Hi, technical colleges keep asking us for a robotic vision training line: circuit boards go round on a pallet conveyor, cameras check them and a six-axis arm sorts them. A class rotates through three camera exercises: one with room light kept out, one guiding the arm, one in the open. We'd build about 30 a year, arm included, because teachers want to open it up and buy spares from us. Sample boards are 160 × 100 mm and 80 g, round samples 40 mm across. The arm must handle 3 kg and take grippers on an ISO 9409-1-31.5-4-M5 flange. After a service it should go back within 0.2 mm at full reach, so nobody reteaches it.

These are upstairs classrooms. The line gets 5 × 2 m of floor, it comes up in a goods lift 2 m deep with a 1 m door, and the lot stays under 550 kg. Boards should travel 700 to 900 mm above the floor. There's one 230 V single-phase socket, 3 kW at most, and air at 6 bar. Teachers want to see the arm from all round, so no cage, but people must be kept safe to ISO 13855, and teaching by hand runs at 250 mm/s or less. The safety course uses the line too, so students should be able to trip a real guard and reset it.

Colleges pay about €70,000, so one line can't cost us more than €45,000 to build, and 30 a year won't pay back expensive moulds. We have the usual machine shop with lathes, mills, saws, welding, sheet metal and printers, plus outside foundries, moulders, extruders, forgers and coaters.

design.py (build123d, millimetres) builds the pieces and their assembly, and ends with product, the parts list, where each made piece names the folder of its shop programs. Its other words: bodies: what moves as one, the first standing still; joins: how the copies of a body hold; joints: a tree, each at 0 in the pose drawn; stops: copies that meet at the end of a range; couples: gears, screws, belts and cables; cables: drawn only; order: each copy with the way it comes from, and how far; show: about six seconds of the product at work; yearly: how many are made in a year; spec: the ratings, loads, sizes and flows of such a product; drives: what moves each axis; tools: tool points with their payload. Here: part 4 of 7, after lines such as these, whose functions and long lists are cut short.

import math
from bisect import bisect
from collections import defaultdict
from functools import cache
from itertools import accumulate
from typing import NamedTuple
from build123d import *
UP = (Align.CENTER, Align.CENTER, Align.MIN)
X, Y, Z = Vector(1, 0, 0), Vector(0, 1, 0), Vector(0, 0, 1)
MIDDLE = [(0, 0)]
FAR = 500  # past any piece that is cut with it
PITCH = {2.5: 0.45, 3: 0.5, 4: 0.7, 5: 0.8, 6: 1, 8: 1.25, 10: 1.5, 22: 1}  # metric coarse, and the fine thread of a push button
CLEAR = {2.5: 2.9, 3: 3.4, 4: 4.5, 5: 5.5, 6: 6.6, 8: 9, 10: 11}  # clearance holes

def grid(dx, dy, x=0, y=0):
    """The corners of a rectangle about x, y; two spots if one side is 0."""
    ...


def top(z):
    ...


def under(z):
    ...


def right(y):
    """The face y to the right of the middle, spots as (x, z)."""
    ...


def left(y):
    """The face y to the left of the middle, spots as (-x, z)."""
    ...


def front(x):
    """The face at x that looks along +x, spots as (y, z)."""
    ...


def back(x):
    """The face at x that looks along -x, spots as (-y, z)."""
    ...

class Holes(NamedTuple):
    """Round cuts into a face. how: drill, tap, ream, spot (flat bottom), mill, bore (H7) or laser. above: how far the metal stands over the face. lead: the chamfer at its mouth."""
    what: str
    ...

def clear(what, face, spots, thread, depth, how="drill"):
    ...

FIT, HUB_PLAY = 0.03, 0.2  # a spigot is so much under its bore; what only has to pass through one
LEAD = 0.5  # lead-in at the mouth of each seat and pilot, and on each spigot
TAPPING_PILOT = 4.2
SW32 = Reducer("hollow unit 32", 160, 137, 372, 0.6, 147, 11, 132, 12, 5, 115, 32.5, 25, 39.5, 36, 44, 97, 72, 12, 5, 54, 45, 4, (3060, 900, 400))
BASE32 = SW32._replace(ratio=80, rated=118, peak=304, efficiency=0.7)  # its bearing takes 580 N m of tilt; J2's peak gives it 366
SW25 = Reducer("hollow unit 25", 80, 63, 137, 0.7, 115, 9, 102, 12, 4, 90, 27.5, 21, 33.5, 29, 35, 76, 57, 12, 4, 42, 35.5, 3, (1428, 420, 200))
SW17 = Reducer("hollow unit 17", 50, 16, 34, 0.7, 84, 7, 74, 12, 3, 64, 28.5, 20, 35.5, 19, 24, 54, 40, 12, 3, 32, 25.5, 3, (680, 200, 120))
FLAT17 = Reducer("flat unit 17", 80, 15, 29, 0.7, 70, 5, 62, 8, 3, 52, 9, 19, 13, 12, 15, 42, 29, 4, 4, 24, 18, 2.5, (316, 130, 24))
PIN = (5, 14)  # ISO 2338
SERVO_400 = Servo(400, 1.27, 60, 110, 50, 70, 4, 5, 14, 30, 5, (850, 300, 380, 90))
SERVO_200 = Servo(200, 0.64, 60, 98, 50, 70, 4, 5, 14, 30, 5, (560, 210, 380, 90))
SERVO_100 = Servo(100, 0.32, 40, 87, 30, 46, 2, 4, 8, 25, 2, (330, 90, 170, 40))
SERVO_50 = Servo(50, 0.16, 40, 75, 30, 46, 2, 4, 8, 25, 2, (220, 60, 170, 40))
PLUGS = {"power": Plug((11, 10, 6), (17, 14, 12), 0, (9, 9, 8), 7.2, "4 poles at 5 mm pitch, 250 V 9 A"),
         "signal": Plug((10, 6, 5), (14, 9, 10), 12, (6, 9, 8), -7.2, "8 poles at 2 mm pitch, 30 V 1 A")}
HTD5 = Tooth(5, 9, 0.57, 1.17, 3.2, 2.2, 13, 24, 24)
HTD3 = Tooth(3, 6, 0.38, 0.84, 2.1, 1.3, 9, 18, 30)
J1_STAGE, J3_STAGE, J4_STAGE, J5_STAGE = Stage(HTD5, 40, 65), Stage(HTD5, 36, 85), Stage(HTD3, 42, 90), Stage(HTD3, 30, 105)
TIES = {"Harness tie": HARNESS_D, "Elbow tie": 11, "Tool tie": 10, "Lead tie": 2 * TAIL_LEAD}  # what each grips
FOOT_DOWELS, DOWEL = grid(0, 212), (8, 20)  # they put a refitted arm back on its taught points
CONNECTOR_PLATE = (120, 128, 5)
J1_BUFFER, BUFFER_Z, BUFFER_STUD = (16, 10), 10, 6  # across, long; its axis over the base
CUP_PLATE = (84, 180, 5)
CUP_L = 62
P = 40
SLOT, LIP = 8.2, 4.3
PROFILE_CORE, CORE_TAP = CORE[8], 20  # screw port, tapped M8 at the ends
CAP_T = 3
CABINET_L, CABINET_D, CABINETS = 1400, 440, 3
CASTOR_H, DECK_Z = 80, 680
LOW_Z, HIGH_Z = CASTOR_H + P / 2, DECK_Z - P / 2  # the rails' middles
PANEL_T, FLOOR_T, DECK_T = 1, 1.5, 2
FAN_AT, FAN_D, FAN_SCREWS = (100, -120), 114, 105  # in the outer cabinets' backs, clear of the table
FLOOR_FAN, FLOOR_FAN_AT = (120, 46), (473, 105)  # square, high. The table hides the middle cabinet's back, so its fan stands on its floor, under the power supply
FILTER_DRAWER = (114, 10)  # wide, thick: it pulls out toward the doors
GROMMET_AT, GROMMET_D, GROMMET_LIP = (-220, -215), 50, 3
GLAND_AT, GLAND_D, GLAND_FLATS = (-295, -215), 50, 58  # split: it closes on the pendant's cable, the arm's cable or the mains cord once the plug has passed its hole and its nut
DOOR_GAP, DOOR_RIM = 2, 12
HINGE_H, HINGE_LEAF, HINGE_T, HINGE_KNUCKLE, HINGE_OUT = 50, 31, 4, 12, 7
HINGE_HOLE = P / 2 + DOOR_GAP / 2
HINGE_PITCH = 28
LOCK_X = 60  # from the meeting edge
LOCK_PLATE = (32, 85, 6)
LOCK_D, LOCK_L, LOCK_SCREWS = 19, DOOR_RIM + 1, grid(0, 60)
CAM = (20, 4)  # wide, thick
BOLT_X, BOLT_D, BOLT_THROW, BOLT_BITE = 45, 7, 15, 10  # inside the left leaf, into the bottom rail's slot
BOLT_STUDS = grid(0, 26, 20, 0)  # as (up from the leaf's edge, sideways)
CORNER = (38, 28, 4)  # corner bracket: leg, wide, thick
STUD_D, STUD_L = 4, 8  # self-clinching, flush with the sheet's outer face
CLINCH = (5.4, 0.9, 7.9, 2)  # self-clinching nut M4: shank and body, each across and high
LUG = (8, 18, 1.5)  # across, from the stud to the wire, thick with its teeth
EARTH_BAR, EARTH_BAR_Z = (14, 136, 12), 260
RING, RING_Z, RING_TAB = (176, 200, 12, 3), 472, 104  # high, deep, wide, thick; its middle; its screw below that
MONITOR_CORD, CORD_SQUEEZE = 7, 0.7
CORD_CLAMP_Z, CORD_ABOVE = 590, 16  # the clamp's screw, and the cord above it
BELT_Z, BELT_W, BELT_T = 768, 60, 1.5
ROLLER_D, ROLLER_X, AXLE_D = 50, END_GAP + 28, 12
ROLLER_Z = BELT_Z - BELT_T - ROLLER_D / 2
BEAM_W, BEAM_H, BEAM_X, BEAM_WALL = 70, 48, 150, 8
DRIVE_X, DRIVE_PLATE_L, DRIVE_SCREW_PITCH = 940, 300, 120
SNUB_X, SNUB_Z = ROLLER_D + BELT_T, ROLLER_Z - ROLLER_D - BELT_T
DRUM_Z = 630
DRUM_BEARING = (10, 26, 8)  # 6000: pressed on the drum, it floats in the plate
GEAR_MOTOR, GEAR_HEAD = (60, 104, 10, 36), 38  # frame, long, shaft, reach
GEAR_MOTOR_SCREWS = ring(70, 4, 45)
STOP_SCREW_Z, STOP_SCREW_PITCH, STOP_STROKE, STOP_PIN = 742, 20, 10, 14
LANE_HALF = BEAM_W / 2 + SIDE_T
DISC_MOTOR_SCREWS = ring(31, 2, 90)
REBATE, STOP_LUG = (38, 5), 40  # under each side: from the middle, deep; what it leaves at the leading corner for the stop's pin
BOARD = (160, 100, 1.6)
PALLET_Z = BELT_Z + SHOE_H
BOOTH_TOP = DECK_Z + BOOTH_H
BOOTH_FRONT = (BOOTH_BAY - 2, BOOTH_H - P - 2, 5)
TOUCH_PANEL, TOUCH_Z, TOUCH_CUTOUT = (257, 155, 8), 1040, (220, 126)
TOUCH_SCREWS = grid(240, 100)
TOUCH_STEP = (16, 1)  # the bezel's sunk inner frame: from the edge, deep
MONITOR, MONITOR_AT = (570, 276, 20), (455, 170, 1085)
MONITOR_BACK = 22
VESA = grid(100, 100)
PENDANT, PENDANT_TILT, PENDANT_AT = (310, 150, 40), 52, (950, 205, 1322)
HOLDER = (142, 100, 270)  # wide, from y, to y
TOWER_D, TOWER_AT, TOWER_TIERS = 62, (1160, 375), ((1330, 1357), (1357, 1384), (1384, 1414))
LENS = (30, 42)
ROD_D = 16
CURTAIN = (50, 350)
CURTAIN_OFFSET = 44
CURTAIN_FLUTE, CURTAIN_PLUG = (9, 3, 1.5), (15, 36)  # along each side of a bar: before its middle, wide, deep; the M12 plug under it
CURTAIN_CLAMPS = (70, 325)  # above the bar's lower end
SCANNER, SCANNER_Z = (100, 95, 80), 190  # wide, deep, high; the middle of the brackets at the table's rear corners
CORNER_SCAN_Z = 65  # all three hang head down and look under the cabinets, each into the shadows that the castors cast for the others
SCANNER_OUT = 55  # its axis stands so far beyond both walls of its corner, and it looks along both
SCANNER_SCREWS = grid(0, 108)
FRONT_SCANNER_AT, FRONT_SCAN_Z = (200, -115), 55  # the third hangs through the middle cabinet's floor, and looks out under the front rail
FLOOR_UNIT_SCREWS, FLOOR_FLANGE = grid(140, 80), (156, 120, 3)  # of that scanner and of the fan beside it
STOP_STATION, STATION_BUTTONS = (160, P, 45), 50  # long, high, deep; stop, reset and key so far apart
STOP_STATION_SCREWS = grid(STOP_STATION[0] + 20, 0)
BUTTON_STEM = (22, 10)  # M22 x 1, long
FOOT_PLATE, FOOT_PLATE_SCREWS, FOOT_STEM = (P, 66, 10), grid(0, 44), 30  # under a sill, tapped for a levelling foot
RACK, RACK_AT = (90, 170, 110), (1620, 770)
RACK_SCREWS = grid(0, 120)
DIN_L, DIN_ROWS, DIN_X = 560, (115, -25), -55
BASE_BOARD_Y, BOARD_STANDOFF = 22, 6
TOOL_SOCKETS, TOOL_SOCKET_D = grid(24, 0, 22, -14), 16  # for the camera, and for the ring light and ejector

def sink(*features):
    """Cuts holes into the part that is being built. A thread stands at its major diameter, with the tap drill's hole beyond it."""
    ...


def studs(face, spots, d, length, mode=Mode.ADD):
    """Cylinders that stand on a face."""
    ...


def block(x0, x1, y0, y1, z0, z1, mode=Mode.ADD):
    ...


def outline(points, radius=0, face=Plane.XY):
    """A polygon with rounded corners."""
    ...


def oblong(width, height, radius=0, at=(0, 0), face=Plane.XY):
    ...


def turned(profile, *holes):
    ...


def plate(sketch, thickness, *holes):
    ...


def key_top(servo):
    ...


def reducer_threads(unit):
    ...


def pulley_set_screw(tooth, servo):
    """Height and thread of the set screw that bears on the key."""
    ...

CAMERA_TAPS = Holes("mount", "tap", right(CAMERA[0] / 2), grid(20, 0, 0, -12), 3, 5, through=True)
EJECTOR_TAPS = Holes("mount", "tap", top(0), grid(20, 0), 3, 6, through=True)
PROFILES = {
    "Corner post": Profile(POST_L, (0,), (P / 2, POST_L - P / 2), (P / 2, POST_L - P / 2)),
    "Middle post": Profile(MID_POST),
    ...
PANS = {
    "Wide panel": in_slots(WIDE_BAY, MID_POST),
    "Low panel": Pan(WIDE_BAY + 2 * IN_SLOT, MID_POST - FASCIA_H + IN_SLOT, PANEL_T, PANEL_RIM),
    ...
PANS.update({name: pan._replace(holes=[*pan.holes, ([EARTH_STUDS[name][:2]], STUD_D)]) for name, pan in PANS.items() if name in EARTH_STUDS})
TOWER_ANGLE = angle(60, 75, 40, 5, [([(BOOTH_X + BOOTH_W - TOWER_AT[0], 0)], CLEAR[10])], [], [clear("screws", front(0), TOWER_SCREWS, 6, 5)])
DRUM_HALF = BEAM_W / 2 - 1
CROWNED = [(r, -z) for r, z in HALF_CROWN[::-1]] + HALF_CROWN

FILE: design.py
ROOF_Z = BOOTH_TOP - P / 2 - SLOT / 2 + FLOOR_T
PENDANT_PLACE = Pos(*PENDANT_AT) * Rot(PENDANT_TILT, 0, 0)
HOLDER_PLACE = Pos(PENDANT_AT[0], sum(HOLDER[1:]) / 2, ROOF_Z)


def make_pendant_holder():
    """A cradle whose notch takes the pendant's waist between two ledges, so that a blow on its stop button can't tip it out."""
    wide, y0, y1 = HOLDER
    seat = HOLDER_PLACE.inverse() * PENDANT_PLACE
    waist, rear = PENDANT[1] / 2 - 8, -PENDANT[2] / 2
    corners = [(seat * Pos(0, y, z)).position for y, z in ((waist + 6, rear), (waist + 6, 5), (waist + 0.5, 5), (waist + 0.5, rear), (-waist, rear), (-waist, 2 - rear))]
    notch = [(round(p.Y, 2), round(p.Z, 2)) for p in corners]
    half, high, low = (y1 - y0) / 2, notch[3], notch[4]
    with BuildPart() as holder:
        extrude(outline([(-half, 0), (half, 0), (half, high[1]), *notch, (-half, notch[-1][1])], face=front(0)), wide / 2, both=True)
        for x0, x1 in ((4 - wide / 2, -52), (-38, 38), (52, wide / 2 - 4)):
            extrude(outline([(4 - half, -1), (half - 4, -1), (half - 4, high[1] - 7), (high[0], high[1] - 7), (low[0], low[1] - 7), (4 - half, low[1] - 7)], face=front(x0)), x1 - x0, dir=X, mode=Mode.SUBTRACT)
        sink(Holes("screws", "drill", under(0), grid(90, 0), TAPPING_PILOT, 18))
    return holder.part


def make_sample_rack():
    """Three stepped bins for small samples."""
    wide, long, high = RACK
    with BuildPart() as rack:
        for k in range(3):
            block(-wide / 2, wide / 2, -long / 2 + k * long / 3, long / 2, 0, high * (k + 2) / 4)
        for k in range(3):
            block(4 - wide / 2, wide / 2 - 4, 4 - long / 2 + k * long / 3, -4 - long / 2 + (k + 1) * long / 3, 5, high, Mode.SUBTRACT)
        sink(clear("screws", top(5), RACK_SCREWS, 6, 5))
    return rack.part


# ================================================================ bought parts of the line

def make_screw(standard, d, length):
    """ISO4762 cap, ISO7380 button, ISO10642 countersunk, ISO4026 set screw, TAPPING pan head."""
    head = {"ISO4762": {2.5: 4.5, 3: 5.5, 4: 7, 5: 8.5, 6: 10, 8: 13, 10: 16}, "ISO7380": {3: 5.7, 4: 7.6, 5: 9.5, 6: 10.5, 8: 14}}.get(standard, {}).get(d, 2 * d) / 2
    tip = [(0, -length), (0.4 * d, -length), (d / 2, 0.1 * d - length)]
    crown, high = {"ISO4762": ([(d / 2, 0), (head, 0), (head, d)], d), "ISO7380": ([(d / 2, 0), (head, 0), (head, 0.08 * d), (0.72 * head, 0.38 * d), (0.4 * d, 0.55 * d)], 0.55 * d),
                   "TAPPING": ([(d / 2, 0), (head, 0), (head, 0.4 * d), (0.5 * d, 0.7 * d)], 0.7 * d), "ISO10642": ([(d / 2, -0.62 * d), (1.12 * d, 0)], 0), "ISO4026": ([(d / 2, 0)], 0)}[standard]
    with BuildPart() as screw:
        revolve(outline([*tip, *crown, (0, high)], face=Plane.XZ), Axis.Z)
        with BuildSketch(top(high)):
            RegularPolygon(d * (0.4 if standard == "ISO4762" else 0.25 if standard == "ISO4026" else 0.31), 6, major_radius=False)
        extrude(amount=-0.4 * d, mode=Mode.SUBTRACT)
    return screw.part


NUT = (19, 7.8, 5, 2.2)  # hammer nut: long, wide, thick, neck


def make_hammer_nut():
    """z = 0 bears on the lips; the slot runs along x."""
    long, wide, thick, neck = NUT
    with BuildPart() as nut:
        revolve(outline([(3, neck), (wide / 2, neck), (wide / 2, 0), (long / 2, 0), (long / 2, -thick / 2), (long / 2 - thick / 2, -thick), (3, -thick)], face=Plane.XZ), Axis.Z)
        Box(wide, long, 2 * thick, mode=Mode.INTERSECT)
    return nut.part


def make_rivet():
    with BuildPart() as rivet:
        grip = HINGE_T + PANEL_T
        with BuildSketch(Plane.XZ):
            with BuildLine():
                RadiusArc((0, 3), (4.375, 0), 4.7)
                Polyline((4.375, 0), (2.5, 0), (2.5, -grip), (4.375, -grip))
                RadiusArc((4.375, -grip), (0, -grip - 3), 4.7)
                Line((0, -grip - 3), (0, 3))
            make_face()
        revolve(axis=Axis.Z)
    return rivet.part


def make_pin(d, length):
    with BuildPart() as pin:
        Cylinder(d / 2, length, align=UP)
        chamfer(pin.edges().filter_by(GeomType.CIRCLE), 0.5)
    return pin.part


def make_clinch_stud():
    return turned([(0, 0), (STUD_D / 2, 0), (STUD_D / 2, STUD_L - 0.5), (STUD_D / 2 - 0.5, STUD_L), (0, STUD_L)])


def make_clinch_nut():
    shank, deep, body, high = CLINCH
    return turned([(2, -deep), (shank / 2, -deep), (shank / 2, 0), (body / 2, 0), (body / 2, high), (2, high)])


def hexagon(across, z, high):
    with BuildSketch(top(z)) as flats:
        RegularPolygon(across / 2, 6, major_radius=False)
    extrude(flats.sketch, high)


def make_hex_screw(length):
    """ISO4017 M5."""
    with BuildPart() as screw:
        hexagon(8, 0, 3.5)
        revolve(outline([(0, 0), (4.7, 0), (4.7, 3), (4, 3.5), (0, 3.5)], face=Plane.XZ), Axis.Z, mode=Mode.INTERSECT)
        revolve(outline([(0, -length), (2, -length), (2.5, 0.5 - length), (2.5, 0), (0, 0)], face=Plane.XZ), Axis.Z)
    return screw.part


def make_nut():
    """ISO4032 M4."""
    with BuildPart() as nut:
        hexagon(7, 0, 3.2)
        revolve(outline([(2, 0), (3.5, 0), (4.1, 0.5), (4.1, 2.7), (3.5, 3.2), (2, 3.2)], face=Plane.XZ), Axis.Z, mode=Mode.INTERSECT)
    return nut.part


def make_earth_lug():
    """Its teeth bite through the coat; the wire leaves along +x."""
    across, long, thick = LUG
    with BuildPart() as lug:
        studs(top(0), MIDDLE, across, thick)
        block(0, long, -2, 2, 0, thick)
        block(long - 9, long, -2.5, 2.5, 0, 5)
        studs(top(0), MIDDLE, STUD_D + 0.3, thick, Mode.SUBTRACT)
    return lug.part


def make_earth_bar():
    """z = 0 lies on a post, whose anodising its teeth pierce."""
    wide, long, high = EARTH_BAR
    with BuildPart() as bar:
        extrude(oblong(wide, long), high)
        block(-wide, wide, -10, 10, 5, high, Mode.SUBTRACT)
        sink(clear("screw", top(5), MIDDLE, 6, 5))
    return bar.part


def make_cable_ring():
    """z = 0 lies on a post, y is up, the cables pass along x."""
    high, deep, wide, thick = RING
    with BuildPart() as hoop:
        for mode, wall in ((Mode.ADD, 0), (Mode.SUBTRACT, thick)):
            extrude(oblong(high - 2 * wall, deep - 2 * wall, 12 - wall, (0, deep / 2), front(0)), wide / 2, both=True, mode=mode)
        block(-8, 8, -RING_TAB - 10, 20 - high / 2, 0, 5)
        sink(clear("screw", top(5), [(0, -RING_TAB)], 6, 5))
    return hoop.part


def make_cord_clamp():
    """z = 0 lies on a post, y is up, the cord passes along x and is squeezed against the post."""
    r = MONITOR_CORD / 2
    with BuildPart() as saddle:
        block(-8, 8, -9, CORD_ABOVE, 0, 5)
        block(-8, 8, CORD_ABOVE - r - 4, CORD_ABOVE + r + 4, 0, MONITOR_CORD + 4)
        with BuildSketch(Plane.YZ):
            with Locations((CORD_ABOVE, -CORD_SQUEEZE)):
                SlotOverall(2 * MONITOR_CORD, MONITOR_CORD, rotation=90)
        extrude(amount=8, both=True, mode=Mode.SUBTRACT)
        sink(clear("screw", top(5), MIDDLE, 6, 5))
    return saddle.part


def make_cable_gland():
    """Two halves round a slit seal, drawn as one; z = 0 lies on the panel's outer face"""
    with BuildPart() as gland:
        studs(under(0), MIDDLE, GLAND_D, 9)
        hexagon(GLAND_FLATS, 0, 8)
        studs(top(8), MIDDLE, GLAND_D, 12)
        studs(top(-9), MIDDLE, 16, FAR, Mode.SUBTRACT)
    return gland.part


def make_gland_nut():
    with BuildPart() as nut:
        hexagon(GLAND_FLATS, 0, 6)
        studs(top(0), MIDDLE, GLAND_D, 6, Mode.SUBTRACT)
    return nut.part


PLUG_D, PLUG_L = 39.5, 53
MAINS_X = 2130  # its cord runs out under the table here, between the trestles


def make_mains_plug():
    """CEE 7/7: its face lies on z = 0, the cord leaves along +z."""
    with BuildPart() as plug:
        revolve(outline([(0, 0), (18.4, 0), (18.4, 17.5), (PLUG_D / 2, 17.5), (PLUG_D / 2, 21.5), (11, 46), (6, 46), (6, PLUG_L), (0, PLUG_L)], face=Plane.XZ), Axis.Z)
        for way in (1, -1):
            block(-4.5, 4.5, way * 16, way * PLUG_D, 0, 17.5, Mode.SUBTRACT)
        studs(under(0), grid(19, 0), 4.8, 19)
    return plug.part


def make_grommet(sheet):
    """For a sheet on z = 0."""
    r = GROMMET_D / 2
    return turned([(r - 2, -2), (r + GROMMET_LIP, -2), (r + GROMMET_LIP, 0), (r, 0), (r, sheet), (r + GROMMET_LIP, sheet), (r + GROMMET_LIP, sheet + 2), (r - 2, sheet + 2)])


def make_end_cap():
    with BuildPart() as cap:
        extrude(oblong(P, P, 2), CAP_T)
        studs(under(0), MIDDLE, PROFILE_CORE + 0.04, 8)
    return cap.part


CASTOR_TRAIL = 36


def make_castor():
    """A levelling castor with its foot wound down; z = 0 bears on the post."""
    with BuildPart() as castor:
        studs(top(0), MIDDLE, 8, 16)
        studs(under(0), MIDDLE, 36, 10)
        with BuildSketch(top(-10)):
            with Locations((CASTOR_TRAIL / 2 + 6, 0)):
                SlotOverall(CASTOR_TRAIL + 48, 48)
        extrude(amount=-22)
        studs(top(-CASTOR_H), [(CASTOR_TRAIL + 6, 0)], 52, 16)
        studs(top(-CASTOR_H), [(CASTOR_TRAIL + 6, 0)], 14, CASTOR_H - 20)
        extrude(outline([(-18, -30), (12, -30), (8, -62), (-6, -62)], face=right(0)), 14, both=True)
    return castor.part


def make_castor_wheel():
    """The wheel that winds its foot down."""
    with BuildPart() as wheels:
        studs(top(-54), [(CASTOR_TRAIL + 6, 0)], 58, 16)
        studs(top(-54), [(CASTOR_TRAIL + 6, 0)], 14, 16, Mode.SUBTRACT)
    return wheels.part


def make_levelling_foot():
    """With its flanged lock nut, which bears on the foot plate at z = 0."""
    floor = FOOT_PLATE[2] - CASTOR_H
    with BuildPart() as foot:
        revolve(outline([(0, floor), (20, floor), (20, floor + 5), (8, floor + 14), (4, floor + 14), (4, FOOT_STEM), (0, FOOT_STEM)], face=Plane.XZ), Axis.Z)
        hexagon(13, -8, 8)
        studs(under(0), MIDDLE, 18, 1.5)
    return foot.part


def make_hinge_leaf(on_door):
    """About the pin along z; the leaves lie on y = HINGE_OUT, the door's toward +x."""
    way = 1 if on_door else -1
    with BuildPart() as leaf:
        block(way * (HINGE_KNUCKLE / 2 + 0.3), way * HINGE_LEAF, HINGE_OUT - HINGE_T, HINGE_OUT, -HINGE_H / 2, HINGE_H / 2)
        for z0, z1 in ([(-11.9, 11.9)] if on_door else [(-HINGE_H / 2, -12), (12, HINGE_H / 2)]):
            studs(top(z0), MIDDLE, HINGE_KNUCKLE, z1 - z0)
            block(way * 2, way * 8, HINGE_OUT - HINGE_T, HINGE_OUT - 1, z0, z1)
        studs(top(-HINGE_H / 2), MIDDLE, 5.1 if on_door else 5, HINGE_H, Mode.SUBTRACT if on_door else Mode.ADD)
        sink(Holes("fixing", "drill", right(HINGE_T - HINGE_OUT), grid(0, HINGE_PITCH, way * HINGE_HOLE, 0), 5.1 if on_door else CLEAR[6], HINGE_T))
    return leaf.part


LOCK_TAPS = Holes("screws", "tap", under(0), LOCK_SCREWS, 4, LOCK_PLATE[2] - 0.5, through=True)


def make_lock_body():
    wide, high, thick = LOCK_PLATE
    with BuildPart() as body:
        with BuildSketch():
            SlotOverall(high, wide, rotation=90)
        extrude(amount=thick)
        studs(under(0), MIDDLE, LOCK_D, LOCK_L - 0.2)
        studs(top(-LOCK_L), MIDDLE, 12.1, FAR, Mode.SUBTRACT)
        studs(top(1), MIDDLE, 16.2, FAR, Mode.SUBTRACT)
        sink(LOCK_TAPS)
    return body.part


def make_lock_plug():
    with BuildPart() as plug:
        studs(top(1.1), MIDDLE, 16, LOCK_PLATE[2])
        studs(top(-LOCK_L), MIDDLE, 12, LOCK_L + 2)
        block(-4, 4, -4, 4, -LOCK_L - CAM[1], -LOCK_L)
        block(-0.8, 0.8, -5, 5, 2, 9, Mode.SUBTRACT)
        studs(top(-LOCK_L - CAM[1]), MIDDLE, 4, 8, Mode.SUBTRACT)
    return plug.part


def make_lock_cam():
    with BuildPart() as cam:
        extrude(oblong(LOCK_X + 24, CAM[0], 6, (LOCK_X / 2 + 2, 0), top(-LOCK_L)), -CAM[1])
        block(-4, 4, -4, 4, -FAR, FAR, Mode.SUBTRACT)
    return cam.part


def make_cam_washer():
    """ISO7093 M4."""
    return turned([(2.15, 0), (6, 0), (6, 1), (2.15, 1)])


BOLT_RISE, BOLT_KNOB = P / 2 - PANEL_T, 34  # its axis over the sheet; its knob from the leaf's edge


def make_bolt_housing():
    """z = 0 lies on the leaf, x runs up from its lower edge."""
    with BuildPart() as housing:
        block(8, 73, -18, 18, 0, 3)
        block(8, 73, -7, 7, 0, BOLT_RISE + 6)
        studs(front(0), [(0, BOLT_RISE)], BOLT_D + 0.2, FAR, Mode.SUBTRACT)
        block(BOLT_KNOB - 2.5, BOLT_KNOB + BOLT_THROW + 2.5, -2.6, 2.6, BOLT_RISE, FAR, Mode.SUBTRACT)
        sink(clear("studs", top(3), BOLT_STUDS, STUD_D, 3))
    return housing.part


def make_door_bolt():
    """Shot home."""
    tip = DOOR_GAP + BOLT_BITE
    with BuildPart() as bolt:
        studs(front(-tip), [(0, BOLT_RISE)], BOLT_D, tip + 55)
        chamfer(bolt.edges().group_by(Axis.X)[0], 1)
        studs(top(BOLT_RISE), [(BOLT_KNOB, 0)], 5, 8)
        studs(top(BOLT_RISE + 7), [(BOLT_KNOB, 0)], 10, 6)
    return bolt.part


def make_power_button():
    with BuildPart() as button:
        revolve(outline([(0, -20), (8, -20), (8, 0), (10, 0), (10, 2), (6, 2), (6, 3), (0, 3)], face=Plane.XZ), Axis.Z)
    return button.part


def make_usb_socket():
    with BuildPart() as socket:
        revolve(outline([(0, -20), (8, -20), (8, 0), (10, 0), (10, 2), (0, 2)], face=Plane.XZ), Axis.Z)
        extrude(oblong(5.1, 12.5, face=top(2)), -9, mode=Mode.SUBTRACT)  # USB type A
    return socket.part


def make_button_nut():
    with BuildPart() as nut:
        with BuildSketch():
            RegularPolygon(9.5, 6, major_radius=False)
            Circle(8, mode=Mode.SUBTRACT)
        extrude(amount=3)
    return nut.part


def make_door_catch():
    """A double magnetic catch; z = 0 lies on the rail. Its magnets reach under the doors' rims to the sheet."""
    with BuildPart() as catch:
        block(-45, 45, DOOR_RIM + 1 - P / 2, 14, 0, 5)
        for way in (1, -1):
            block(way * 12, way * 45, PANEL_T - P / 2, 14, 5, 18)
        sink(clear("screw", top(5), MIDDLE, 6, 5))
    return catch.part


def make_corner_bracket():
    """Its legs lie on z = 0 and x = 0."""
    leg, wide, t = CORNER
    with BuildPart() as bracket:
        extrude(outline([(0, 0), (leg, 0), (leg, t), (t, leg), (0, leg)], face=right(0)), wide / 2, both=True)
        block(t, leg, 3 - wide / 2, wide / 2 - 3, t, leg, Mode.SUBTRACT)
        sink(clear("screw", top(t), [(P / 2, 0)], 6, t), clear("screw", front(t), [(0, P / 2)], 6, t))
    return bracket.part


PANEL_BLOCK_TAP = Holes("panel screw", "tap", right(P / 2 - BOOTH_FRONT[2]), [(9, 0)], 5, 10, through=True)


def make_panel_block():
    """x = 0 lies on the post, with y = 0 over its slot."""
    with BuildPart() as mount:
        block(0, 18, BOOTH_FRONT[2] - P / 2, 10, -8, 8)
        block(0, 5, BOOTH_FRONT[2] - P / 2, 10, 8, 28)
        sink(clear("screw", front(5), [(0, 18)], 6, 5), PANEL_BLOCK_TAP)
    return mount.part


def make_roller_axle():
    with BuildPart() as axle:
        studs(top(-LANE_HALF), MIDDLE, AXLE_D - FIT, 2 * LANE_HALF)
        chamfer(axle.edges().filter_by(GeomType.CIRCLE), 2 * LEAD)
        for way in (1, -1):
            studs(top(way * (BEAM_W / 2 - 0.45) - 0.45), MIDDLE, 17, 0.9)
    return axle.part


def make_roller_shell():
    return turned([(AXLE_D / 2 + 0.05, -DRUM_HALF), *CROWNED, (AXLE_D / 2 + 0.05, DRUM_HALF)])


def belt_outline(grow):
    """The belt's way round both end rollers, over the snub rollers and under the drum, grow outside its inner face."""
    r, snub = ROLLER_D / 2 + grow, ROLLER_D / 2 + BELT_T - grow
    x0, x1, low = ROLLER_X, CABINET_L - ROLLER_X, ROLLER_Z - r
    with BuildSketch(right(0)) as shape:
        with BuildLine():
            Line((x0, ROLLER_Z + r), (x1, ROLLER_Z + r))
            ThreePointArc((x1, ROLLER_Z + r), (x1 + r, ROLLER_Z), (x1, low))
            ThreePointArc((x0, ROLLER_Z + r), (x0 - r, ROLLER_Z), (x0, low))
            ThreePointArc((DRIVE_X - r, DRUM_Z), (DRIVE_X, DRUM_Z - r), (DRIVE_X + r, DRUM_Z))
            for way, end in ((-1, x0), (1, x1)):
                Line((end, low), (DRIVE_X + way * SNUB_X, low))
                RadiusArc((DRIVE_X + way * SNUB_X, low), (DRIVE_X + way * r, SNUB_Z), -way * snub)
                Line((DRIVE_X + way * r, SNUB_Z), (DRIVE_X + way * r, DRUM_Z))
        make_face()
    return shape.sketch


def make_conveyor_belt():
    with BuildPart() as belt:
        extrude(belt_outline(BELT_T), BELT_W / 2, both=True)
        extrude(belt_outline(0), BELT_W / 2, both=True, mode=Mode.SUBTRACT)
    return belt.part


def make_gear_motor():
    frame, length, shaft, _ = GEAR_MOTOR
    with BuildPart() as motor:
        extrude(oblong(frame, frame, 5), -GEAR_HEAD)
        studs(under(-GEAR_HEAD), MIDDLE, frame - 2, length - GEAR_HEAD)
        studs(top(0), MIDDLE, DRUM_BEARING[1] - FIT, 3)
        studs(top(-20), MIDDLE, shaft + 0.1, FAR, Mode.SUBTRACT)
        studs(top(-20), MIDDLE, shaft + 6.2, 10.2, Mode.SUBTRACT)
        sink(clear("screws", top(0), GEAR_MOTOR_SCREWS, 4, GEAR_HEAD))
    return motor.part


def motor_shaft(d, reach, flat, collar):
    with BuildPart() as shaft:
        studs(top(collar), MIDDLE, d, reach - collar)
        studs(top(collar), MIDDLE, d + 6, -collar / 2)
        block(flat, d, -d, d, reach - 0.6 * reach, reach, Mode.SUBTRACT)
    return shaft.part


def make_gear_motor_shaft():
    return motor_shaft(GEAR_MOTOR[2], GEAR_MOTOR[3], GEAR_MOTOR[2] / 2 - 1, -19.8)


DISC_MOTOR_TAPS = Holes("screws", "tap", top(0), DISC_MOTOR_SCREWS, 3, 6, through=True)


def make_disc_motor():
    with BuildPart() as motor:
        studs(under(0), MIDDLE, 37, 26)
        studs(under(-26), MIDDLE, 33, 30)
        studs(top(0), MIDDLE, 12, 4)
        studs(top(-10), MIDDLE, 6.1, FAR, Mode.SUBTRACT)
        studs(top(-10), MIDDLE, 12.2, 5.2, Mode.SUBTRACT)
        sink(DISC_MOTOR_TAPS)
    return motor.part


def make_disc_motor_shaft():
    return motor_shaft(6, 21, 2.5, -9.8)


STOP_BODY = (30, 23, 46)  # wide, deep, high
SENSOR_DEEP = 13
STOP_TOP = PALLET_Z + REBATE[1] - 1 - STOP_STROKE - STOP_SCREW_Z  # raised, the pin stays 1 under the rebate and holds the lug by 4


def make_stop_cylinder():
    """y = 0 lies on the lane's inner side, z = 0 at its screws."""
    wide, deep, high = STOP_BODY
    with BuildPart() as body:
        block(-wide / 2, wide / 2, 0, deep, -high / 2, high / 2)
        studs(top(-18), [(0, deep / 2)], 12.1, 17 + STOP_STROKE, Mode.SUBTRACT)
        studs(top(0), [(0, deep / 2)], 8.1, FAR, Mode.SUBTRACT)
        sink(clear("screws", left(deep), grid(STOP_SCREW_PITCH, 0), 4, deep))
    return body.part


def make_stop_rod():
    with BuildPart() as piston:
        studs(top(-18), [(0, STOP_BODY[1] / 2)], 12, 17)
        studs(top(-18), [(0, STOP_BODY[1] / 2)], 8, 18 + STOP_TOP)
        studs(top(STOP_TOP - 9), [(0, STOP_BODY[1] / 2)], STOP_PIN, 9)
    return piston.part


def make_pallet_sensor():
    with BuildPart() as sensor:
        block(-15, 15, 0, SENSOR_DEEP, -8, PALLET_Z - 4 - STOP_SCREW_Z)
        sink(clear("screws", left(SENSOR_DEEP), grid(STOP_SCREW_PITCH, 0), 4, SENSOR_DEEP))
    return sensor.part


def make_sample_board():
    with BuildPart() as board:
        extrude(oblong(*BOARD[:2], 4), BOARD[2])
        for x, y, w, d, h in ((-38, 8, 30, 30, 3), (12, 18, 22, 14, 2), (12, -12, 22, 14, 2), (48, 4, 16, 50, 8), (-22, -34, 60, 6, 7), (-66, 0, 10, 24, 6)):
            block(x - w / 2, x + w / 2, y - d / 2, y + d / 2, BOARD[2], BOARD[2] + h)
    return board.part


def make_puck():
    with BuildPart() as puck:
        Cylinder(20, 8, align=UP)
    return puck.part


def make_calibration_target():
    return plate(oblong(170, 60, 3), 6)


CURTAIN_BODY = (12, CURTAIN[1] - 12)
CURTAIN_SLOTS = {1: 14, -1: 6}  # half widths of the window and of the mounting rail


CURTAIN_TAPS = Holes("set screws", "tap", back(-15), [(0, z) for z in CURTAIN_CLAMPS], 6, 7, through=True)


def make_curtain_bar():
    """The rod stands on the z axis, the beams leave along +x."""
    with BuildPart() as bar:
        extrude(oblong(CURTAIN[0], CURTAIN[0], 7, (CURTAIN_OFFSET, 0), top(CURTAIN_BODY[0] / 2)), CURTAIN_BODY[1])
        for way in (1, -1):
            block(CURTAIN_OFFSET + way * (CURTAIN[0] / 2 - 3), way * FAR, -CURTAIN_SLOTS[way], CURTAIN_SLOTS[way], 0, FAR, Mode.SUBTRACT)
            extrude(oblong(CURTAIN_FLUTE[1], 2 * CURTAIN_FLUTE[2], 0, (CURTAIN_OFFSET + CURTAIN_FLUTE[0], way * CURTAIN[0] / 2)), CURTAIN[1], mode=Mode.SUBTRACT)
    return bar.part

def make_curtain_frame():
    """The dark window, both end caps, the plug, and the mounting rail with its two rod clamps."""
    with BuildPart() as window:
        for z in (0, CURTAIN[1] - CURTAIN_BODY[0] / 2):
            extrude(oblong(CURTAIN[0], CURTAIN[0], 7, (CURTAIN_OFFSET, 0), top(z)), CURTAIN_BODY[0] / 2)
        for way, half in CURTAIN_SLOTS.items():
            block(CURTAIN_OFFSET + way * (CURTAIN[0] / 2 - 3), CURTAIN_OFFSET + way * CURTAIN[0] / 2, -half, half, 0, CURTAIN[1])
        studs(under(0), [(CURTAIN_OFFSET, 0)], *CURTAIN_PLUG)
        for z in CURTAIN_CLAMPS:
            studs(top(z - 7), MIDDLE, 30, 14)
            block(0, CURTAIN_OFFSET - CURTAIN[0] / 2, -15, 15, z - 7, z + 7)
        studs(top(0), MIDDLE, ROD_D + 0.1, FAR, Mode.SUBTRACT)
        sink(CURTAIN_TAPS._replace(depth=15))
    return window.part


def scanner_body():
    """Its head stands on z = 0, and its 275 degrees lie about +y."""
    wide, deep, high = SCANNER
    with BuildPart() as body:
        extrude(oblong(wide, deep, 14), -high / 2)
        Cone(36, 42, high / 2, align=UP)
    return body.part


CORNER_SCANNER = Plane((P / 2 + SCANNER_OUT, CORNER_SCAN_Z + SCANNER[2] / 4 - SCANNER_Z, SCANNER_OUT), (X - Z).normalized(), -Y).location
FLOOR_Z = LOW_Z - SLOT / 2 + FLOOR_T
FRONT_SCANNER = under(FRONT_SCAN_Z + SCANNER[2] / 4 - FLOOR_Z).location


def make_safety_scanner():
    """On its corner bracket: z = 0 lies on a post, y is up, and the corner is toward +x."""
    over_body = CORNER_SCANNER.position.Y + SCANNER[2] / 2
    with BuildPart() as scanner:
        extrude(oblong(P, SCANNER_SCREWS[1][1] * 2 + 20, 4), 5)
        block(0, P + SCANNER_OUT, over_body, over_body + 5, 0, P / 2 + SCANNER_OUT)
        add(CORNER_SCANNER * scanner_body())
        sink(clear("screws", top(5), SCANNER_SCREWS, 6, 5))
    return scanner.part


def make_front_scanner():
    """On its hanger: z = 0 lies on the floor sheet."""
    thick = FLOOR_FLANGE[2]
    with BuildPart() as scanner:
        extrude(oblong(*FLOOR_FLANGE[:2], 6), thick)
        add(FRONT_SCANNER * scanner_body())
        sink(clear("screws", top(thick), FLOOR_UNIT_SCREWS, 4, thick))
    return scanner.part


STATION_TAPS = Holes("buttons", "tap", top(STOP_STATION[2]), [(k * STATION_BUTTONS, 0) for k in (-1, 0, 1)], BUTTON_STEM[0], BUTTON_STEM[1] + 2, through=True)


def make_stop_station():
    """z = 0 lies on a rail, along x."""
    long, high, deep = STOP_STATION
    with BuildPart() as box:
        extrude(oblong(long, high, 5), deep)
        extrude(oblong(long + 40, 20, 4), 5)
        studs(right(high / 2), [(0, deep / 2)], 16, 14)
        sink(clear("screws", top(5), STOP_STATION_SCREWS, 6, 5), STATION_TAPS)
    return box.part


def stemmed(*head):
    d, long = BUTTON_STEM
    return turned([(0, -long), (d / 2, -long), (d / 2, 0), (14, 0), *head])


def make_station_stop_button():
    return stemmed((14, 6), (11, 6), (11, 12), (20, 14), (20, 22), (12, 26), (0, 27))


def make_mode_switch():
    """With its key in."""
    with BuildPart() as switch:
        add(stemmed((14, 8), (10, 8), (10, 14), (0, 14)))
        extrude(oblong(20, 22, 5, (0, 23), front(0)), 1, both=True)
    return switch.part


def make_reset_button():
    return stemmed((14, 8), (11, 8), (11, 10), (0, 10))


LCD_T, LCD_ROOM = 1.5, 1  # a display's glass, and the room round its edge


def screen(size, border, recess):
    return oblong(size[0] - 2 * border, size[1] - 2 * border, face=top(recess))


MONITOR_TAPS = Holes("VESA 100", "tap", under(-MONITOR[2] - MONITOR_BACK), VESA, 4, 10, through=True)
TOUCH_TAPS = Holes("screws", "tap", under(0), TOUCH_SCREWS, 4, 6, through=True)


def make_monitor():
    """It looks along +z from z = 0."""
    with BuildPart() as case:
        extrude(oblong(*MONITOR[:2], 5), -MONITOR[2])
        loft([oblong(MONITOR[0] - 60, MONITOR[1] - 40, 20, face=top(-MONITOR[2])), oblong(300, 170, 20, face=top(-MONITOR[2] - MONITOR_BACK))])
        extrude(screen(MONITOR, 14, 0), -3, mode=Mode.SUBTRACT)
        sink(MONITOR_TAPS)
    return case.part


def make_monitor_screen():
    with BuildPart() as glass:
        extrude(screen(MONITOR, 14 + LCD_ROOM, -3), LCD_T)
    return glass.part


def make_touch_panel():
    with BuildPart() as case:
        extrude(oblong(*TOUCH_PANEL[:2], 6), TOUCH_PANEL[2])
        chamfer(case.edges().group_by(Axis.Z)[-1], 3)
        extrude(oblong(TOUCH_CUTOUT[0] - 2, TOUCH_CUTOUT[1] - 2, 4), -32)
        extrude(screen(TOUCH_PANEL, TOUCH_STEP[0], TOUCH_PANEL[2]), -TOUCH_STEP[1], mode=Mode.SUBTRACT)
        extrude(screen(TOUCH_PANEL, 34, TOUCH_PANEL[2]), -3, mode=Mode.SUBTRACT)
        sink(TOUCH_TAPS)
    return case.part


def make_touch_screen():
    with BuildPart() as glass:
        extrude(screen(TOUCH_PANEL, 34 + LCD_ROOM, TOUCH_PANEL[2] - 3), LCD_T)
    return glass.part


PENDANT_SCREEN, PENDANT_STICK, PENDANT_STOP = (-26, 0), (112, 8), (112, PENDANT[1] / 2)
PENDANT_WINDOW = (156, 112)
PENDANT_BUMPER = (10, 3, 112)  # the raised rim round each end: wide, high, from the middle
PENDANT_KEYS = [(70, 42), (70, 20), (70, -2), (70, -24), (78, -46), (98, -44), (118, -42)]


def make_pendant():
    """Its screen looks along +z."""
    (long, high, thick), (rim, raised, start) = PENDANT, PENDANT_BUMPER
    with BuildPart() as case:
        with BuildSketch(top(-thick / 2)):
            RectangleRounded(long, high, 58)
            for way in (1, -1):
                with Locations((-4, way * (high / 2 + 32))):
                    RectangleRounded(236, 80, 39, mode=Mode.SUBTRACT)
        extrude(amount=thick)
        with BuildSketch(top(thick / 2)):
            RectangleRounded(long, high, 58)
            RectangleRounded(long - 2 * rim, high - 2 * rim, 58 - rim, mode=Mode.SUBTRACT)
            Rectangle(2 * start, FAR, mode=Mode.SUBTRACT)
        extrude(amount=raised)
        studs(top(thick / 2 - 3), [PENDANT_STICK], 62, 3, Mode.SUBTRACT)
        extrude(oblong(*PENDANT_WINDOW, 0, PENDANT_SCREEN, top(thick / 2)), -3, mode=Mode.SUBTRACT)
        studs(top(thick / 2), PENDANT_KEYS, 13, 2)
        studs(back(-long / 2 + 2), MIDDLE, 16, 26)
        studs(left(high / 2 - 14), [(-PENDANT_STOP[0], 0)], 24, 14)
    return case.part


def make_pendant_screen():
    with BuildPart() as glass:
        extrude(oblong(*(side - 2 * LCD_ROOM for side in PENDANT_WINDOW), 0, PENDANT_SCREEN, top(PENDANT[2] / 2 - 3)), LCD_T)
    return glass.part


def make_pendant_joystick():
    with BuildPart() as stick:
        revolve(outline([(0, 0), (31, 0), (31, 4), (14, 12), (7, 14), (7, 24), (12, 26), (12, 38), (0, 40)], face=Plane.XZ), Axis.Z)
    return stick.part


def make_stop_button():
    with BuildPart() as button:
        revolve(outline([(0, 0), (9, 0), (9, 8), (16, 10), (16, 18), (10, 22), (0, 23)], face=Plane.XZ), Axis.Z)
    return button.part


TOWER_Z = BOOTH_TOP - P + TOWER_ANGLE.thick


def make_tower_body():
    with BuildPart() as body:
        low = TOWER_TIERS[0][0] - TOWER_Z
        revolve(outline([(0, 0), (20, 0), (20, 8), (11, 10), (11, low - 70), (TOWER_D / 2, low - 62), (TOWER_D / 2, low), (5, low), (5, TOWER_TIERS[-1][1] - TOWER_Z), (TOWER_D / 2, TOWER_TIERS[-1][1] - TOWER_Z),
                         (TOWER_D / 2, TOWER_TIERS[-1][1] - TOWER_Z + 6), (0, TOWER_TIERS[-1][1] - TOWER_Z + 8)], face=Plane.XZ), Axis.Z)
        studs(top(0), MIDDLE, 10, 20, Mode.SUBTRACT)
    return body.part


def make_tower_lens(tier):
    low, high = (z - TOWER_Z for z in TOWER_TIERS[tier])
    return turned([(5, low), (TOWER_D / 2, low), (TOWER_D / 2, high), (5, high)])


FAN_TAPS = Holes("screws", "tap", under(0), grid(FAN_SCREWS, FAN_SCREWS), 4, 10, through=True)


def make_filter_fan():
    with BuildPart() as fan:
        extrude(oblong(120, 120, 6), 22)
        studs(top(0), MIDDLE, FAN_D - 2, 19, Mode.SUBTRACT)
        studs(top(2), MIDDLE, 40, 18)
        with Locations((0, 0, 20)):
            with GridLocations(0, 12, 1, 7):
                Box(76, 7, 6, mode=Mode.SUBTRACT)
        block(-20, 20, -20, 20, 19, 22)
        sink(FAN_TAPS)
    return fan.part


def make_floor_fan():
    """z = 0 lies on the floor sheet; it draws through its drawer and blows upward."""
    (side, high), (wide, thick), flange = FLOOR_FAN, FILTER_DRAWER, FLOOR_FLANGE[2]
    with BuildPart() as fan:
        extrude(oblong(*FLOOR_FLANGE[:2], 6), flange)
        extrude(oblong(side, side, 2), high)
        studs(top(0), MIDDLE, FAN_D - 6, high - 3, Mode.SUBTRACT)
        with Locations((0, 0, high - 2)):
            with GridLocations(0, 12, 1, 7):
                Box(76, 7, 6, mode=Mode.SUBTRACT)
        studs(under(high), MIDDLE, 40, 22)
        block(-wide / 2 - 0.2, wide / 2 + 0.2, -side, wide / 2, flange, flange + thick + 0.3, Mode.SUBTRACT)
        sink(clear("screws", top(flange), FLOOR_UNIT_SCREWS, 4, flange))
    return fan.part


def make_filter_drawer():
    (wide, thick), face, low = FILTER_DRAWER, -FLOOR_FAN[0] / 2, FLOOR_FLANGE[2]
    with BuildPart() as drawer:
        block(-wide / 2, wide / 2, face, wide / 2, low, low + thick)
        block(-20, 20, face - 14, face, low + thick - 3, low + thick)
        with GridLocations(wide / 2 - 3, wide / 2 - 3, 2, 2):
            Box(wide / 2 - 6, wide / 2 - 6, FAR, mode=Mode.SUBTRACT)
    return drawer.part


UNIT_TAPS = Holes("screws", "tap", under(0), grid(260, 200), 5, 10, through=True)
UNIT_SOCKETS = [(y, z) for z in (120, 150) for y in range(-105, 106, 30)]
UNIT_SIZES = {"Computer": (330, 260, 170), "Arm controller": (440, 280, 250)}


def control_box(wide, deep, high):
    with BuildPart() as box:
        extrude(oblong(wide, deep, 4), high)
        with Locations(right(deep / 2).location * Pos(-wide / 4, high / 2)):
            with GridLocations(10, 0, 10, 1):
                Box(4, high * 0.6, 6, mode=Mode.SUBTRACT)
        studs(back(-wide / 2), UNIT_SOCKETS, 22, 12)
        sink(UNIT_TAPS)
    return box.part


def make_computer():
    return control_box(*UNIT_SIZES["Computer"])


def make_arm_controller():
    return control_box(*UNIT_SIZES["Arm controller"])


def make_din_rail():
    """35 x 7.5, along x."""
    half = [(13.5, 0), (13.5, 6.5), (17.5, 6.5), (17.5, 7.5), (12.5, 7.5), (12.5, 1)]
    with BuildPart() as rail:
        extrude(outline(half + [(-y, z) for y, z in half[::-1]], face=front(0)), DIN_L / 2, both=True)
        sink(clear("screws", top(1), grid(DIN_L - 20, 0), 4, 1))
    return rail.part


DEVICES = {  # on the rails: wide, high, deep, what it is, grams
    "Breaker": (36, 82, 70, "circuit breaker C16 with residual-current trip 30 mA, 230 V, two poles, lockable, DIN rail clip", 220), "Contactor": (45, 78, 86, "contactor 230 V 18 A, 24 V coil, DIN rail clip", 480),
    "Power supply": (86, 125, 110, "power supply 230 V to 24 V 20 A 480 W, DIN rail clip", 1500),
    "Safety relay": (135, 100, 110, "configurable safety relay 24 V, sixteen two-channel inputs, mode selection, monitored reset, six instant and delayed outputs, DIN rail clip", 720),
    "Terminal strip": (110, 60, 48, "terminal blocks 2.5 mm2 with earth terminals, DIN rail clip", 220), "PLC": (130, 100, 75, "PLC 24 V, 24 inputs, 16 outputs, Ethernet, DIN rail clip", 520),
    "Conveyor driver": (70, 100, 90, "driver 24 V for brushless or brushed motors, four channels of 3 A, with 10 A fuse and safe torque off, DIN rail clip", 420), "Light controller": (50, 100, 80, "ring light controller 24 V, two channels, DIN rail clip", 300),
    "Circuit protector": (54, 90, 80, "electronic fuse 24 V, eight channels of 1 to 4 A, DIN rail clip", 180)}


def make_device(name):
    wide, high, deep = DEVICES[name][:3]
    with BuildPart() as device:
        block(-wide / 2, wide / 2, -high / 2, high / 2, 3, 0.65 * deep)
        block(-wide / 2, wide / 2, -high / 2 + 14, high / 2 - 14, 3, deep)
        block(-FAR, FAR, -14, 14, 0, 6.5, Mode.SUBTRACT)
        block(-FAR, FAR, -17.5, 17.5, 6.5, 7.5, Mode.SUBTRACT)
    return device.part


def make_air_unit():
    """Filter regulator with its gauge, on its wall bracket."""
    with BuildPart() as unit:
        block(-22, 22, -10, 10, 0, 3)
        block(-20, 20, -50, -8, 0, 50)
        studs(Plane((0, -50, 27), X, -Y), MIDDLE, 38, 70)
        studs(Plane((0, -8, 34), X, Y), MIDDLE, 22, 36)
        studs(top(50), [(0, -29)], 38, 18)
        sink(clear("screws", top(3), grid(30, 0), 4, 3))
    return unit.part


def make_valve_bank():
    with BuildPart() as bank:
        block(-62, 62, -30, 30, 0, 3)
        block(-46, 46, -30, 30, 0, 22)
        with Locations((0, 0, 22)):
            with GridLocations(22, 0, 4, 1):
                Box(19, 84, 28, align=UP)
        sink(clear("screws", top(3), grid(110, 0), 4, 3))
    return bank.part


# ================================================================ list of pieces

PIECES = {}
ALU, CAST, STEEL = "aluminium 6061-T6", "aluminium A356", "steel DC01"
WHITE, GREY, BLACK, ANODISED = "#ecebf2 paint", "#d2d1d6 paint", "#17171a paint", "#cfd1d8 anodised aluminium"


def made(material, finish, *names):
    for name in names:
        PIECES[name] = {"folder": name.lower().replace(" ", "_"), "material": material, "finish": finish}


def threads(*holes, male=False):
    return [{"male": male, "d": f.d, "pitch": PITCH.get(f.d, 0.8), "from": list(f.face.from_local_coords((u, v, 0))), "to": list(f.face.from_local_coords((u, v, -f.depth)))} for f in holes for u, v in f.spots]


def thread(d, z0, z1, male=False, pitch=None):
    return [{"male": male, "d": d, "pitch": pitch or PITCH[d], "from": [0, 0, z0], "to": [0, 0, z1]}]


def bought(name, sold_as, material, finish, grams, taps=(), **more):
    PIECES[name] = {"bought": sold_as, "material": material, "finish": finish, "grams": grams, **({"threads": list(taps)} if taps else {}), **more}


made("aluminium 6063-T6", ANODISED, *PROFILES, "Table slat", "Conveyor beam")
made(STEEL, GREY, *(name for name in PANS if not name.startswith(("Booth", "Tray"))), "Booth roof")
made("mild steel S235", GREY, "Turn bridge", "Lane bracket", "Tower bracket")
made("mild steel S235", BLACK, "Monitor bracket")
made(STEEL, BLACK, "Booth side", "Booth back", "Booth plate", "Booth strip")
made("aluminium 5052-H32", ANODISED, "Tray", "Camera angle")
made(ALU, "aluminium", "Trestle web", "Table brace")
made(ALU, ANODISED, "End plate", "Turn plate", "Drive plate", "Jack block", "Joining plate", "Curtain arm", "Short arm", "Camera arm", "Stand foot", "Stand brace", "Curtain rod", "Camera rod", "Camera clamp", "Adapter plate",
     "Tool plate", "Cup plate", "Tool column", "Connector plate", "J1 pulley", "Large pulley", "J4 pulley", "J5 pulley", "Shoulder hub", "Wrist sleeve", "Turning disc")
made(ALU, "#23265a paint", "Stand head")
made(ALU, "#26262b anodised aluminium", "Nip guard")
made("acetal (POM)", "#eeeef2 plastic", "Turn guide", "Turn island", "J1 liner", "J4 liner", "J2 coupling disc", "J6 coupling disc")
made("acetal (POM)", "#1c1c22 plastic", "Pallet")
made("acrylic", "#141214 plastic", "Booth front", "Tray insert")
made("galvanised steel DX51D", "zinc steel", "Control plate")
made("mild steel S235", "zinc steel", "J1 motor plate", "J3 motor plate", "J5 motor plate", "J4 motor bracket", "Plug bracket", "Foot plate")
made("rubber", "black rubber", "Wrist grip", "Booth curtain")
made("stainless steel 304", "stainless steel", "J4 motor shim", "Bridge shim")
made("steel C45", "blackened steel", "J2 coupling", "J6 coupling", "J2 motor hub", "J6 motor hub", "Stop block", "Drive drum")
made("stainless steel 303", "stainless steel", "Tool flange", "Centring ring")
made(CAST, WHITE, "Base", "Turret", "Upper arm", "Elbow", "Forearm", "Wrist")
made("PA12", WHITE, "Shoulder cover", "Upper arm cover", "Elbow cover", "Forearm cover", "Wrist cover", "Cable cap")
made("PA12", "#45464e paint", "Pendant holder")
made("PA12", BLACK, "Sample rack")
made("FR4", "green", "Base board")

UNITS = {"Base reducer": BASE32, "Shoulder reducer": SW32, "Large reducer": SW25, "Forearm reducer": SW17, "Wrist reducer": FLAT17}
for label, unit in UNITS.items():
    sold_as = f"strain wave reducer, {unit.name}, {unit.ratio} to 1, {unit.rated} N m, with crossed roller bearing and seals"
    output, shaft = reducer_threads(unit)
    bought(f"{label} housing", sold_as, "alloy steel", "grey steel", unit.grams[0])
    bought(f"{label} output", sold_as, "bearing steel", "bright steel", unit.grams[1], threads(output))
    bought(f"{label} input", sold_as, "alloy steel", "bright steel", unit.grams[2], threads(shaft))
SERVOS = {f"Servo {servo.watts} W": servo for servo in (SERVO_400, SERVO_200, SERVO_100, SERVO_50)}
for label, servo in SERVOS.items():
    sold_as = f"AC servo motor {servo.watts} W, {servo.torque} N m, 6000 rpm, flange {servo.frame}, with 24 V brake and absolute encoder"
    for part, material, finish, grams in zip(("stator", "rotor", "brake", "encoder"), ("aluminium, silicon steel and copper", "steel", "steel", "plastic"), ("black paint", "bright steel", "zinc steel", "#b02020 plastic"), servo.grams):
        bought(f"{label} {part}", sold_as, material, finish, grams)
PIECES["J5 encoder"] = dict(PIECES["Servo 100 W encoder"])  # the same motor, ordered with its leads toward the tail
for label, tooth, servo, grams in (("Large motor pulley", HTD5, SERVO_400, 55), ("Small motor pulley", HTD3, SERVO_100, 20)):
    z, d = pulley_set_screw(tooth, servo)
    bought(label, f"timing pulley HTD {tooth.pitch}M, {tooth.motor_teeth} teeth, bore {servo.shaft}, keyway", "aluminium", "aluminium", grams, threads(Holes("set screw", "tap", front(servo.shaft + 1), [(0, z)], d, servo.shaft + 0.8 - key_top(servo))))
STAGES = {"J1": J1_STAGE, "J3": J3_STAGE, "J4": J4_STAGE, "J5": J5_STAGE}
for axis, stage in STAGES.items():
    bought(f"{axis} belt", f"timing belt round-tooth {stage.tooth.pitch} mm, {stage.tooth.width} wide, endless, {stage.belt * stage.tooth.pitch} long", "rubber", "black rubber", round(stage.belt * stage.tooth.pitch * stage.tooth.width / 300), flexible=True)
for label, size in (("Wrist bearing", "ball bearing 6806-2RS, 30 x 42 x 7"), ("Drum bearing", "ball bearing 6000-2RS, 10 x 26 x 8")):
    bought(f"{label} outer ring", size, "bearing steel", "bright steel", 15)
    bought(f"{label} inner ring", size, "bearing steel", "bright steel", 8)
bought("Arm socket", "bayonet panel connector size 22, 55 pins, with plug and cable clamp, 250 V 7.5 A", "zinc", "#8d9096 paint", 190)
bought("Air fitting", "push-in bulkhead fitting M10, 6 mm tube to 4 mm", "brass", "nickel", 14, thread(10, 0, -12, True))
bought("Tube union", "push-in bulkhead union M10 for 4 mm tube", "brass", "nickel", 14, thread(10, 0, -12, True))
bought("Tool socket", "M12 panel connector, eight poles, screened, M16 x 1 mounting thread, with plug", "brass", "nickel", 40, thread(TOOL_SOCKET_D, 0, -12, True, 1))
for kind, plug in PLUGS.items():
    bought(f"Motor {kind} plug", f"keyed, latching angle plug for a servo motor, {plug.poles}", "PA6", "black plastic", 3)
    bought(f"Wrist {kind} plug", f"keyed, latching wire-to-wire plug, {plug.poles}", "PA6", "#e8e4d8 plastic", 2)
    bought(f"Wrist {kind} socket", f"snap-in panel socket for a wire-to-wire plug, {plug.poles}", "PA6", "#e8e4d8 plastic", 3)
for name, d in TIES.items():
    bought(name, f"screw-on saddle M4 with cable tie, for a bundle of {d} mm", "PA6", "black plastic", 2)
bought("Harness bush", "slit strain relief bush for hole 30, bundle 23", "rubber", "black rubber", 7)
bought("Cable entry", "split cable entry with two clamping seals, 62 x 28", "PA6", "black plastic", 22)
bought("Standoff", "hexagon standoff M3 x 6, male and female", "brass", "brass", 1, thread(3, 0, -CONNECTOR_PLATE[2], True) + thread(3, BOARD_STANDOFF, 1))
bought("Cup stem", "sprung suction cup stem M8 with flow check valve and 4 mm tube fitting", "brass", "nickel", 32, thread(8, 0, -CUP_PLATE[2] - 2, True) + thread(5, CUP_L - 18, CUP_L - 24))
bought("Suction cup", "bellows suction cup 20 mm, 1.5 folds, antistatic silicone, M5 male, 11 N", "silicone", "#303036 rubber", 6, thread(5, 0, -4.5, True))
bought("Ejector", "vacuum ejector with valve, vacuum switch and four ports, 24 V 1.5 W", "plastic with brass inserts", "#a9c84a plastic", 70, threads(EJECTOR_TAPS))
bought("Camera", "GigE camera 2448 x 2048, C-mount, power over Ethernet 3 W", "aluminium", "black paint", 90, threads(CAMERA_TAPS) + thread(25.4, 0, -5, pitch=0.794))  # C-mount 1-32 UN
bought("Lens", "C-mount lens 8 mm", "aluminium", "black paint", 75, thread(25.4, 0, -4, True, 0.794) + thread(27, LENS[1], LENS[1] - 5, pitch=0.5))
bought("Ring light", "LED ring light 24 V 6 W for M27 filter thread", "aluminium", "black paint", 190, thread(27, 0, -4, True, 0.5))
bought("Stop buffer", "stop buffer 16 x 10 with M6 stud", "steel and polyurethane", "#c08a28 plastic", 7, thread(6, 0, -BUFFER_STUD, True))
PIECES["Thin nut"] = {"bought": "ISO4035 M10"}
PIECES["Pin"] = {"bought": "ISO2338 {}x{}".format(*PIN)}
PIECES["Dowel"] = {"bought": "ISO2338 {}x{}".format(*DOWEL)}
PIECES["Rivet"] = {"bought": "RIVET 5x5"}
PIECES["Nut"] = {"bought": "ISO4032 M4"}
PIECES["Clinch nut"] = {"bought": "CLINCH M4"}
PIECES["Clinch stud"] = {"bought": f"STUD M{STUD_D}x{STUD_L}", "finish": GREY}
bought("Cam washer", "large or penny washer ISO7093 M4, 12 x 1, zinc steel", "mild steel", "zinc steel", 0.8)
bought("Earth lug", "toothed crimp earth lug M4, 1.5 to 2.5 mm2", "phosphor bronze", "tin", 1.5)
bought("Earth bar", "earth bar for profile 40, ten screw terminals to 6 mm2, M6", "brass", "brass", 150)
bought("Cable ring", "cable ring for profile 40, 170 x 194, round-edged, M6", "mild steel", "zinc steel", 225)
bought("Cord clamp", "half-saddle cord clamp for profile 40, cord 7 mm, M6, nylon", "PA6", "black plastic", 4)
bought("Cable gland", "split cable gland M50 x 1.5 for cables with plugs to 46 mm, slit clamping seals for 9 to 16 mm, nylon", "PA6", "light grey plastic", 60, thread(GLAND_D, 0, -9, True, 1.5))
bought("Gland nut", "locknut M50 x 1.5 for a cable gland, nylon", "PA6", "light grey plastic", 8, thread(GLAND_D, 0, 6, pitch=1.5))
bought("Mains plug", "European mains plug CEE 7/7, 16 A, rewireable", "PVC", "black plastic", 42)
bought("Hammer nut", "hammer nut for profile 40, slot 8, M6, steel", "mild steel", "zinc steel", 4.6, thread(6, NUT[3], -NUT[2]))
bought("Panel grommet", "open cable grommet for hole 50, sheet 1", "rubber", "black rubber", 5)
bought("Deck grommet", "cable grommet with brush seal for hole 50, sheet 2", "rubber", "black rubber", 8)
bought("Cable bush", "snap-in cable bush for hole 22, 22 long", "PA6", "black plastic", 3)
bought("End cap", "end cap with ribbed peg for profile 40 x 40", "PA6", "#2a2c30 plastic", 5)
bought("Castor", "levelling castor M8, 80 high, 125 kg", "aluminium", "#e4e2de paint", 420, thread(8, 0, 16, True))
bought("Castor wheel", "levelling castor M8, 80 high, 125 kg", "PA6", "black plastic", 45)
bought("Levelling foot", "levelling foot M8 x 100, base 40, with lock nut, 200 kg", "steel and PA6", "zinc steel", 70, thread(8, 0, FOOT_STEM, True))
bought("Hinge frame leaf", "profile hinge 62 x 50, zinc", "zinc", "#a9a8ae paint", 55)
bought("Hinge door leaf", "profile hinge 62 x 50, zinc", "zinc", "#a9a8ae paint", 45)
bought("Lock body", "flush cabinet cam lock 19, cam 74", "zinc", "chrome", 90, threads(LOCK_TAPS))
bought("Lock plug", "flush cabinet cam lock 19, cam 74", "zinc", "chrome", 18, thread(4, -LOCK_L - CAM[1], 8 - LOCK_L - CAM[1]))
bought("Lock cam", "flush cabinet cam lock 19, cam 74", "mild steel", "zinc steel", 50)
bought("Bolt housing", "door bolt 7 mm for profile doors, 15 throw, with a detent at each end", "zinc", "zinc steel", 130)
bought("Door bolt", "door bolt 7 mm for profile doors, 15 throw, with a detent at each end", "steel", "zinc steel", 25)
bought("Power button", "push button switch 16 mm for the computer, 24 V", "stainless steel", "stainless steel", 16, thread(16, 0, -12, True, 1))
bought("USB socket", "USB type A panel socket 16 mm with its lead, 5 V", "stainless steel", "stainless steel", 14, thread(16, 0, -12, True, 1))
bought("Button nut", "panel nut M16 x 1", "brass", "nickel", 3, thread(16, 0, 3, pitch=1))
bought("Door catch", "double magnetic catch for profile, 2 x 30 N", "PA6", "black plastic", 45)
bought("Corner bracket", "die-cast corner bracket for profile 40", "aluminium", "aluminium", 30)
bought("Panel block", "panel mounting block for profile 40, M5", "zinc", "zinc steel", 40, threads(PANEL_BLOCK_TAP))
bought("Roller axle", "crowned conveyor roller 50 x 68 with sealed ball bearings, axle 12", "steel", "bright steel", 80)
bought("Roller shell", "crowned conveyor roller 50 x 68 with sealed ball bearings, axle 12", "aluminium", "aluminium", 190)
bought("Conveyor belt", "flat conveyor belt 60 x 1.5, antistatic, closed by a spiral lace and its pin", "rubber", "#34313c rubber", 330, flexible=True)
bought("Gear motor", "brushless gear motor 24 V 30 W, 30 to 1, 100 rpm, 2.5 N m, flange 60", "aluminium", "#8d9096 paint", 900)
bought("Gear motor shaft", "brushless gear motor 24 V 30 W, 30 to 1, 100 rpm, 2.5 N m, flange 60", "steel", "bright steel", 45)
bought("Disc motor", "geared DC motor 24 V 4 W, centred shaft, 35 rpm, 0.7 N m", "steel", "zinc steel", 190, threads(DISC_MOTOR_TAPS))
bought("Disc motor shaft", "geared DC motor 24 V 4 W, centred shaft, 35 rpm, 0.7 N m", "steel", "bright steel", 10)
bought("Stop cylinder", "stopper air cylinder 16 x 10, spring return, with reed switch, 100 N", "aluminium", "#2a2c30 paint", 80)
bought("Stop rod", "stopper air cylinder 16 x 10, spring return, with reed switch, 100 N", "steel", "bright steel", 35)
bought("Pallet sensor", "fibre-optic pallet sensor 24 V with background suppression, set to 6 mm", "plastic", "black plastic", 25)
bought("Sample board", "sample circuit board 160 x 100", "FR4", "#27463f plastic", 80, prop=True)
bought("Puck", "sorting sample 40 x 8", "plastic", "#33323c plastic", 14, prop=True)
bought("Calibration target", "calibration target 170 x 60", "ceramic", "white plastic", 150, prop=True)
CURTAIN_SOLD = "safety light curtain bar 24 V 4 W, 320 mm field, 14 mm resolution, 10 ms, with rod clamps"
bought("Curtain bar", CURTAIN_SOLD, "aluminium", "#f0d018 paint", 620)
bought("Curtain frame", CURTAIN_SOLD, "aluminium and plastic", "#24180e plastic", 130, threads(CURTAIN_TAPS))
SCANNER_SOLD = "safety laser scanner 24 V 4 W, 275 degrees, 3 m at 50 mm resolution, 80 ms, two fields at once with two safety outputs each"
bought("Safety scanner", f"{SCANNER_SOLD}, with corner bracket", "aluminium and plastic", "#f0d018 paint", 850)
bought("Front scanner", f"{SCANNER_SOLD}, with hanger", "aluminium and plastic", "#2a2c30 paint", 850)
STATION_SOLD = "control station for profile 40 with emergency stop, reset button and two-channel key switch for auto and teach"
bought("Stop station", STATION_SOLD, "PC", "#f0d018 plastic", 210, threads(STATION_TAPS))
bought("Station stop button", STATION_SOLD, "plastic", "#c0281e plastic", 30, thread(BUTTON_STEM[0], 0, -BUTTON_STEM[1], True))
bought("Reset button", STATION_SOLD, "plastic", "#2c5cb0 plastic", 12, thread(BUTTON_STEM[0], 0, -BUTTON_STEM[1], True))
bought("Mode switch", STATION_SOLD, "zinc", "chrome", 45, thread(BUTTON_STEM[0], 0, -BUTTON_STEM[1], True))
bought("Monitor", "monitor 23.5 inch wide, 230 V 25 W, VESA 100", "ABS with steel inserts", "#1b1c24 plastic", 2400, threads(MONITOR_TAPS))
bought("Monitor screen", "monitor 23.5 inch wide, 230 V 25 W, VESA 100", "glass", "#b9bfcc plastic", 600)
bought("Touch panel", "touch panel 8 inch, 24 V 8 W, Ethernet", "ABS with brass inserts", "#9997ac plastic", 800, threads(TOUCH_TAPS))
bought("Touch screen", "touch panel 8 inch, 24 V 8 W, Ethernet", "glass", "#707c9c plastic", 150)
PENDANT_SOLD = "teach pendant 24 V with joystick, three-position enabling switch and emergency stop"
bought("Pendant", PENDANT_SOLD, "ABS", "#62666f plastic", 850)
bought("Pendant screen", PENDANT_SOLD, "glass", "#cfcfe4 plastic", 90)
bought("Pendant joystick", PENDANT_SOLD, "plastic", "black plastic", 40)
bought("Stop button", PENDANT_SOLD, "plastic", "#c0281e plastic", 20)
bought("Tower body", "LED signal tower 60 mm, three tiers, 24 V 5 W", "ABS on an aluminium pole", "#e8e8ee plastic", 260, thread(10, 0, 20))
for colour, finish in (("green", "#9cc45a plastic"), ("amber", "#f0b428 plastic"), ("red", "#b0202c plastic")):
    bought(f"Tower lens {colour}", "LED signal tower 60 mm, three tiers, 24 V 5 W", "PC", finish, 35)
bought("Filter fan", "filter fan 120 mm, 24 V 3 W", "plastic", "black plastic", 190, threads(FAN_TAPS))
FLOOR_FAN_SOLD = "filter fan 120 mm with filter drawer, 50 m3/h, 24 V 3 W"
bought("Floor fan", FLOOR_FAN_SOLD, "plastic", "black plastic", 260)
bought("Filter drawer", FLOOR_FAN_SOLD, "plastic", "light grey plastic", 30)
bought("Computer", "industrial computer with six GigE ports, power over Ethernet, 230 V 250 W", "steel", "#2a2c30 paint", 7000, threads(UNIT_TAPS))
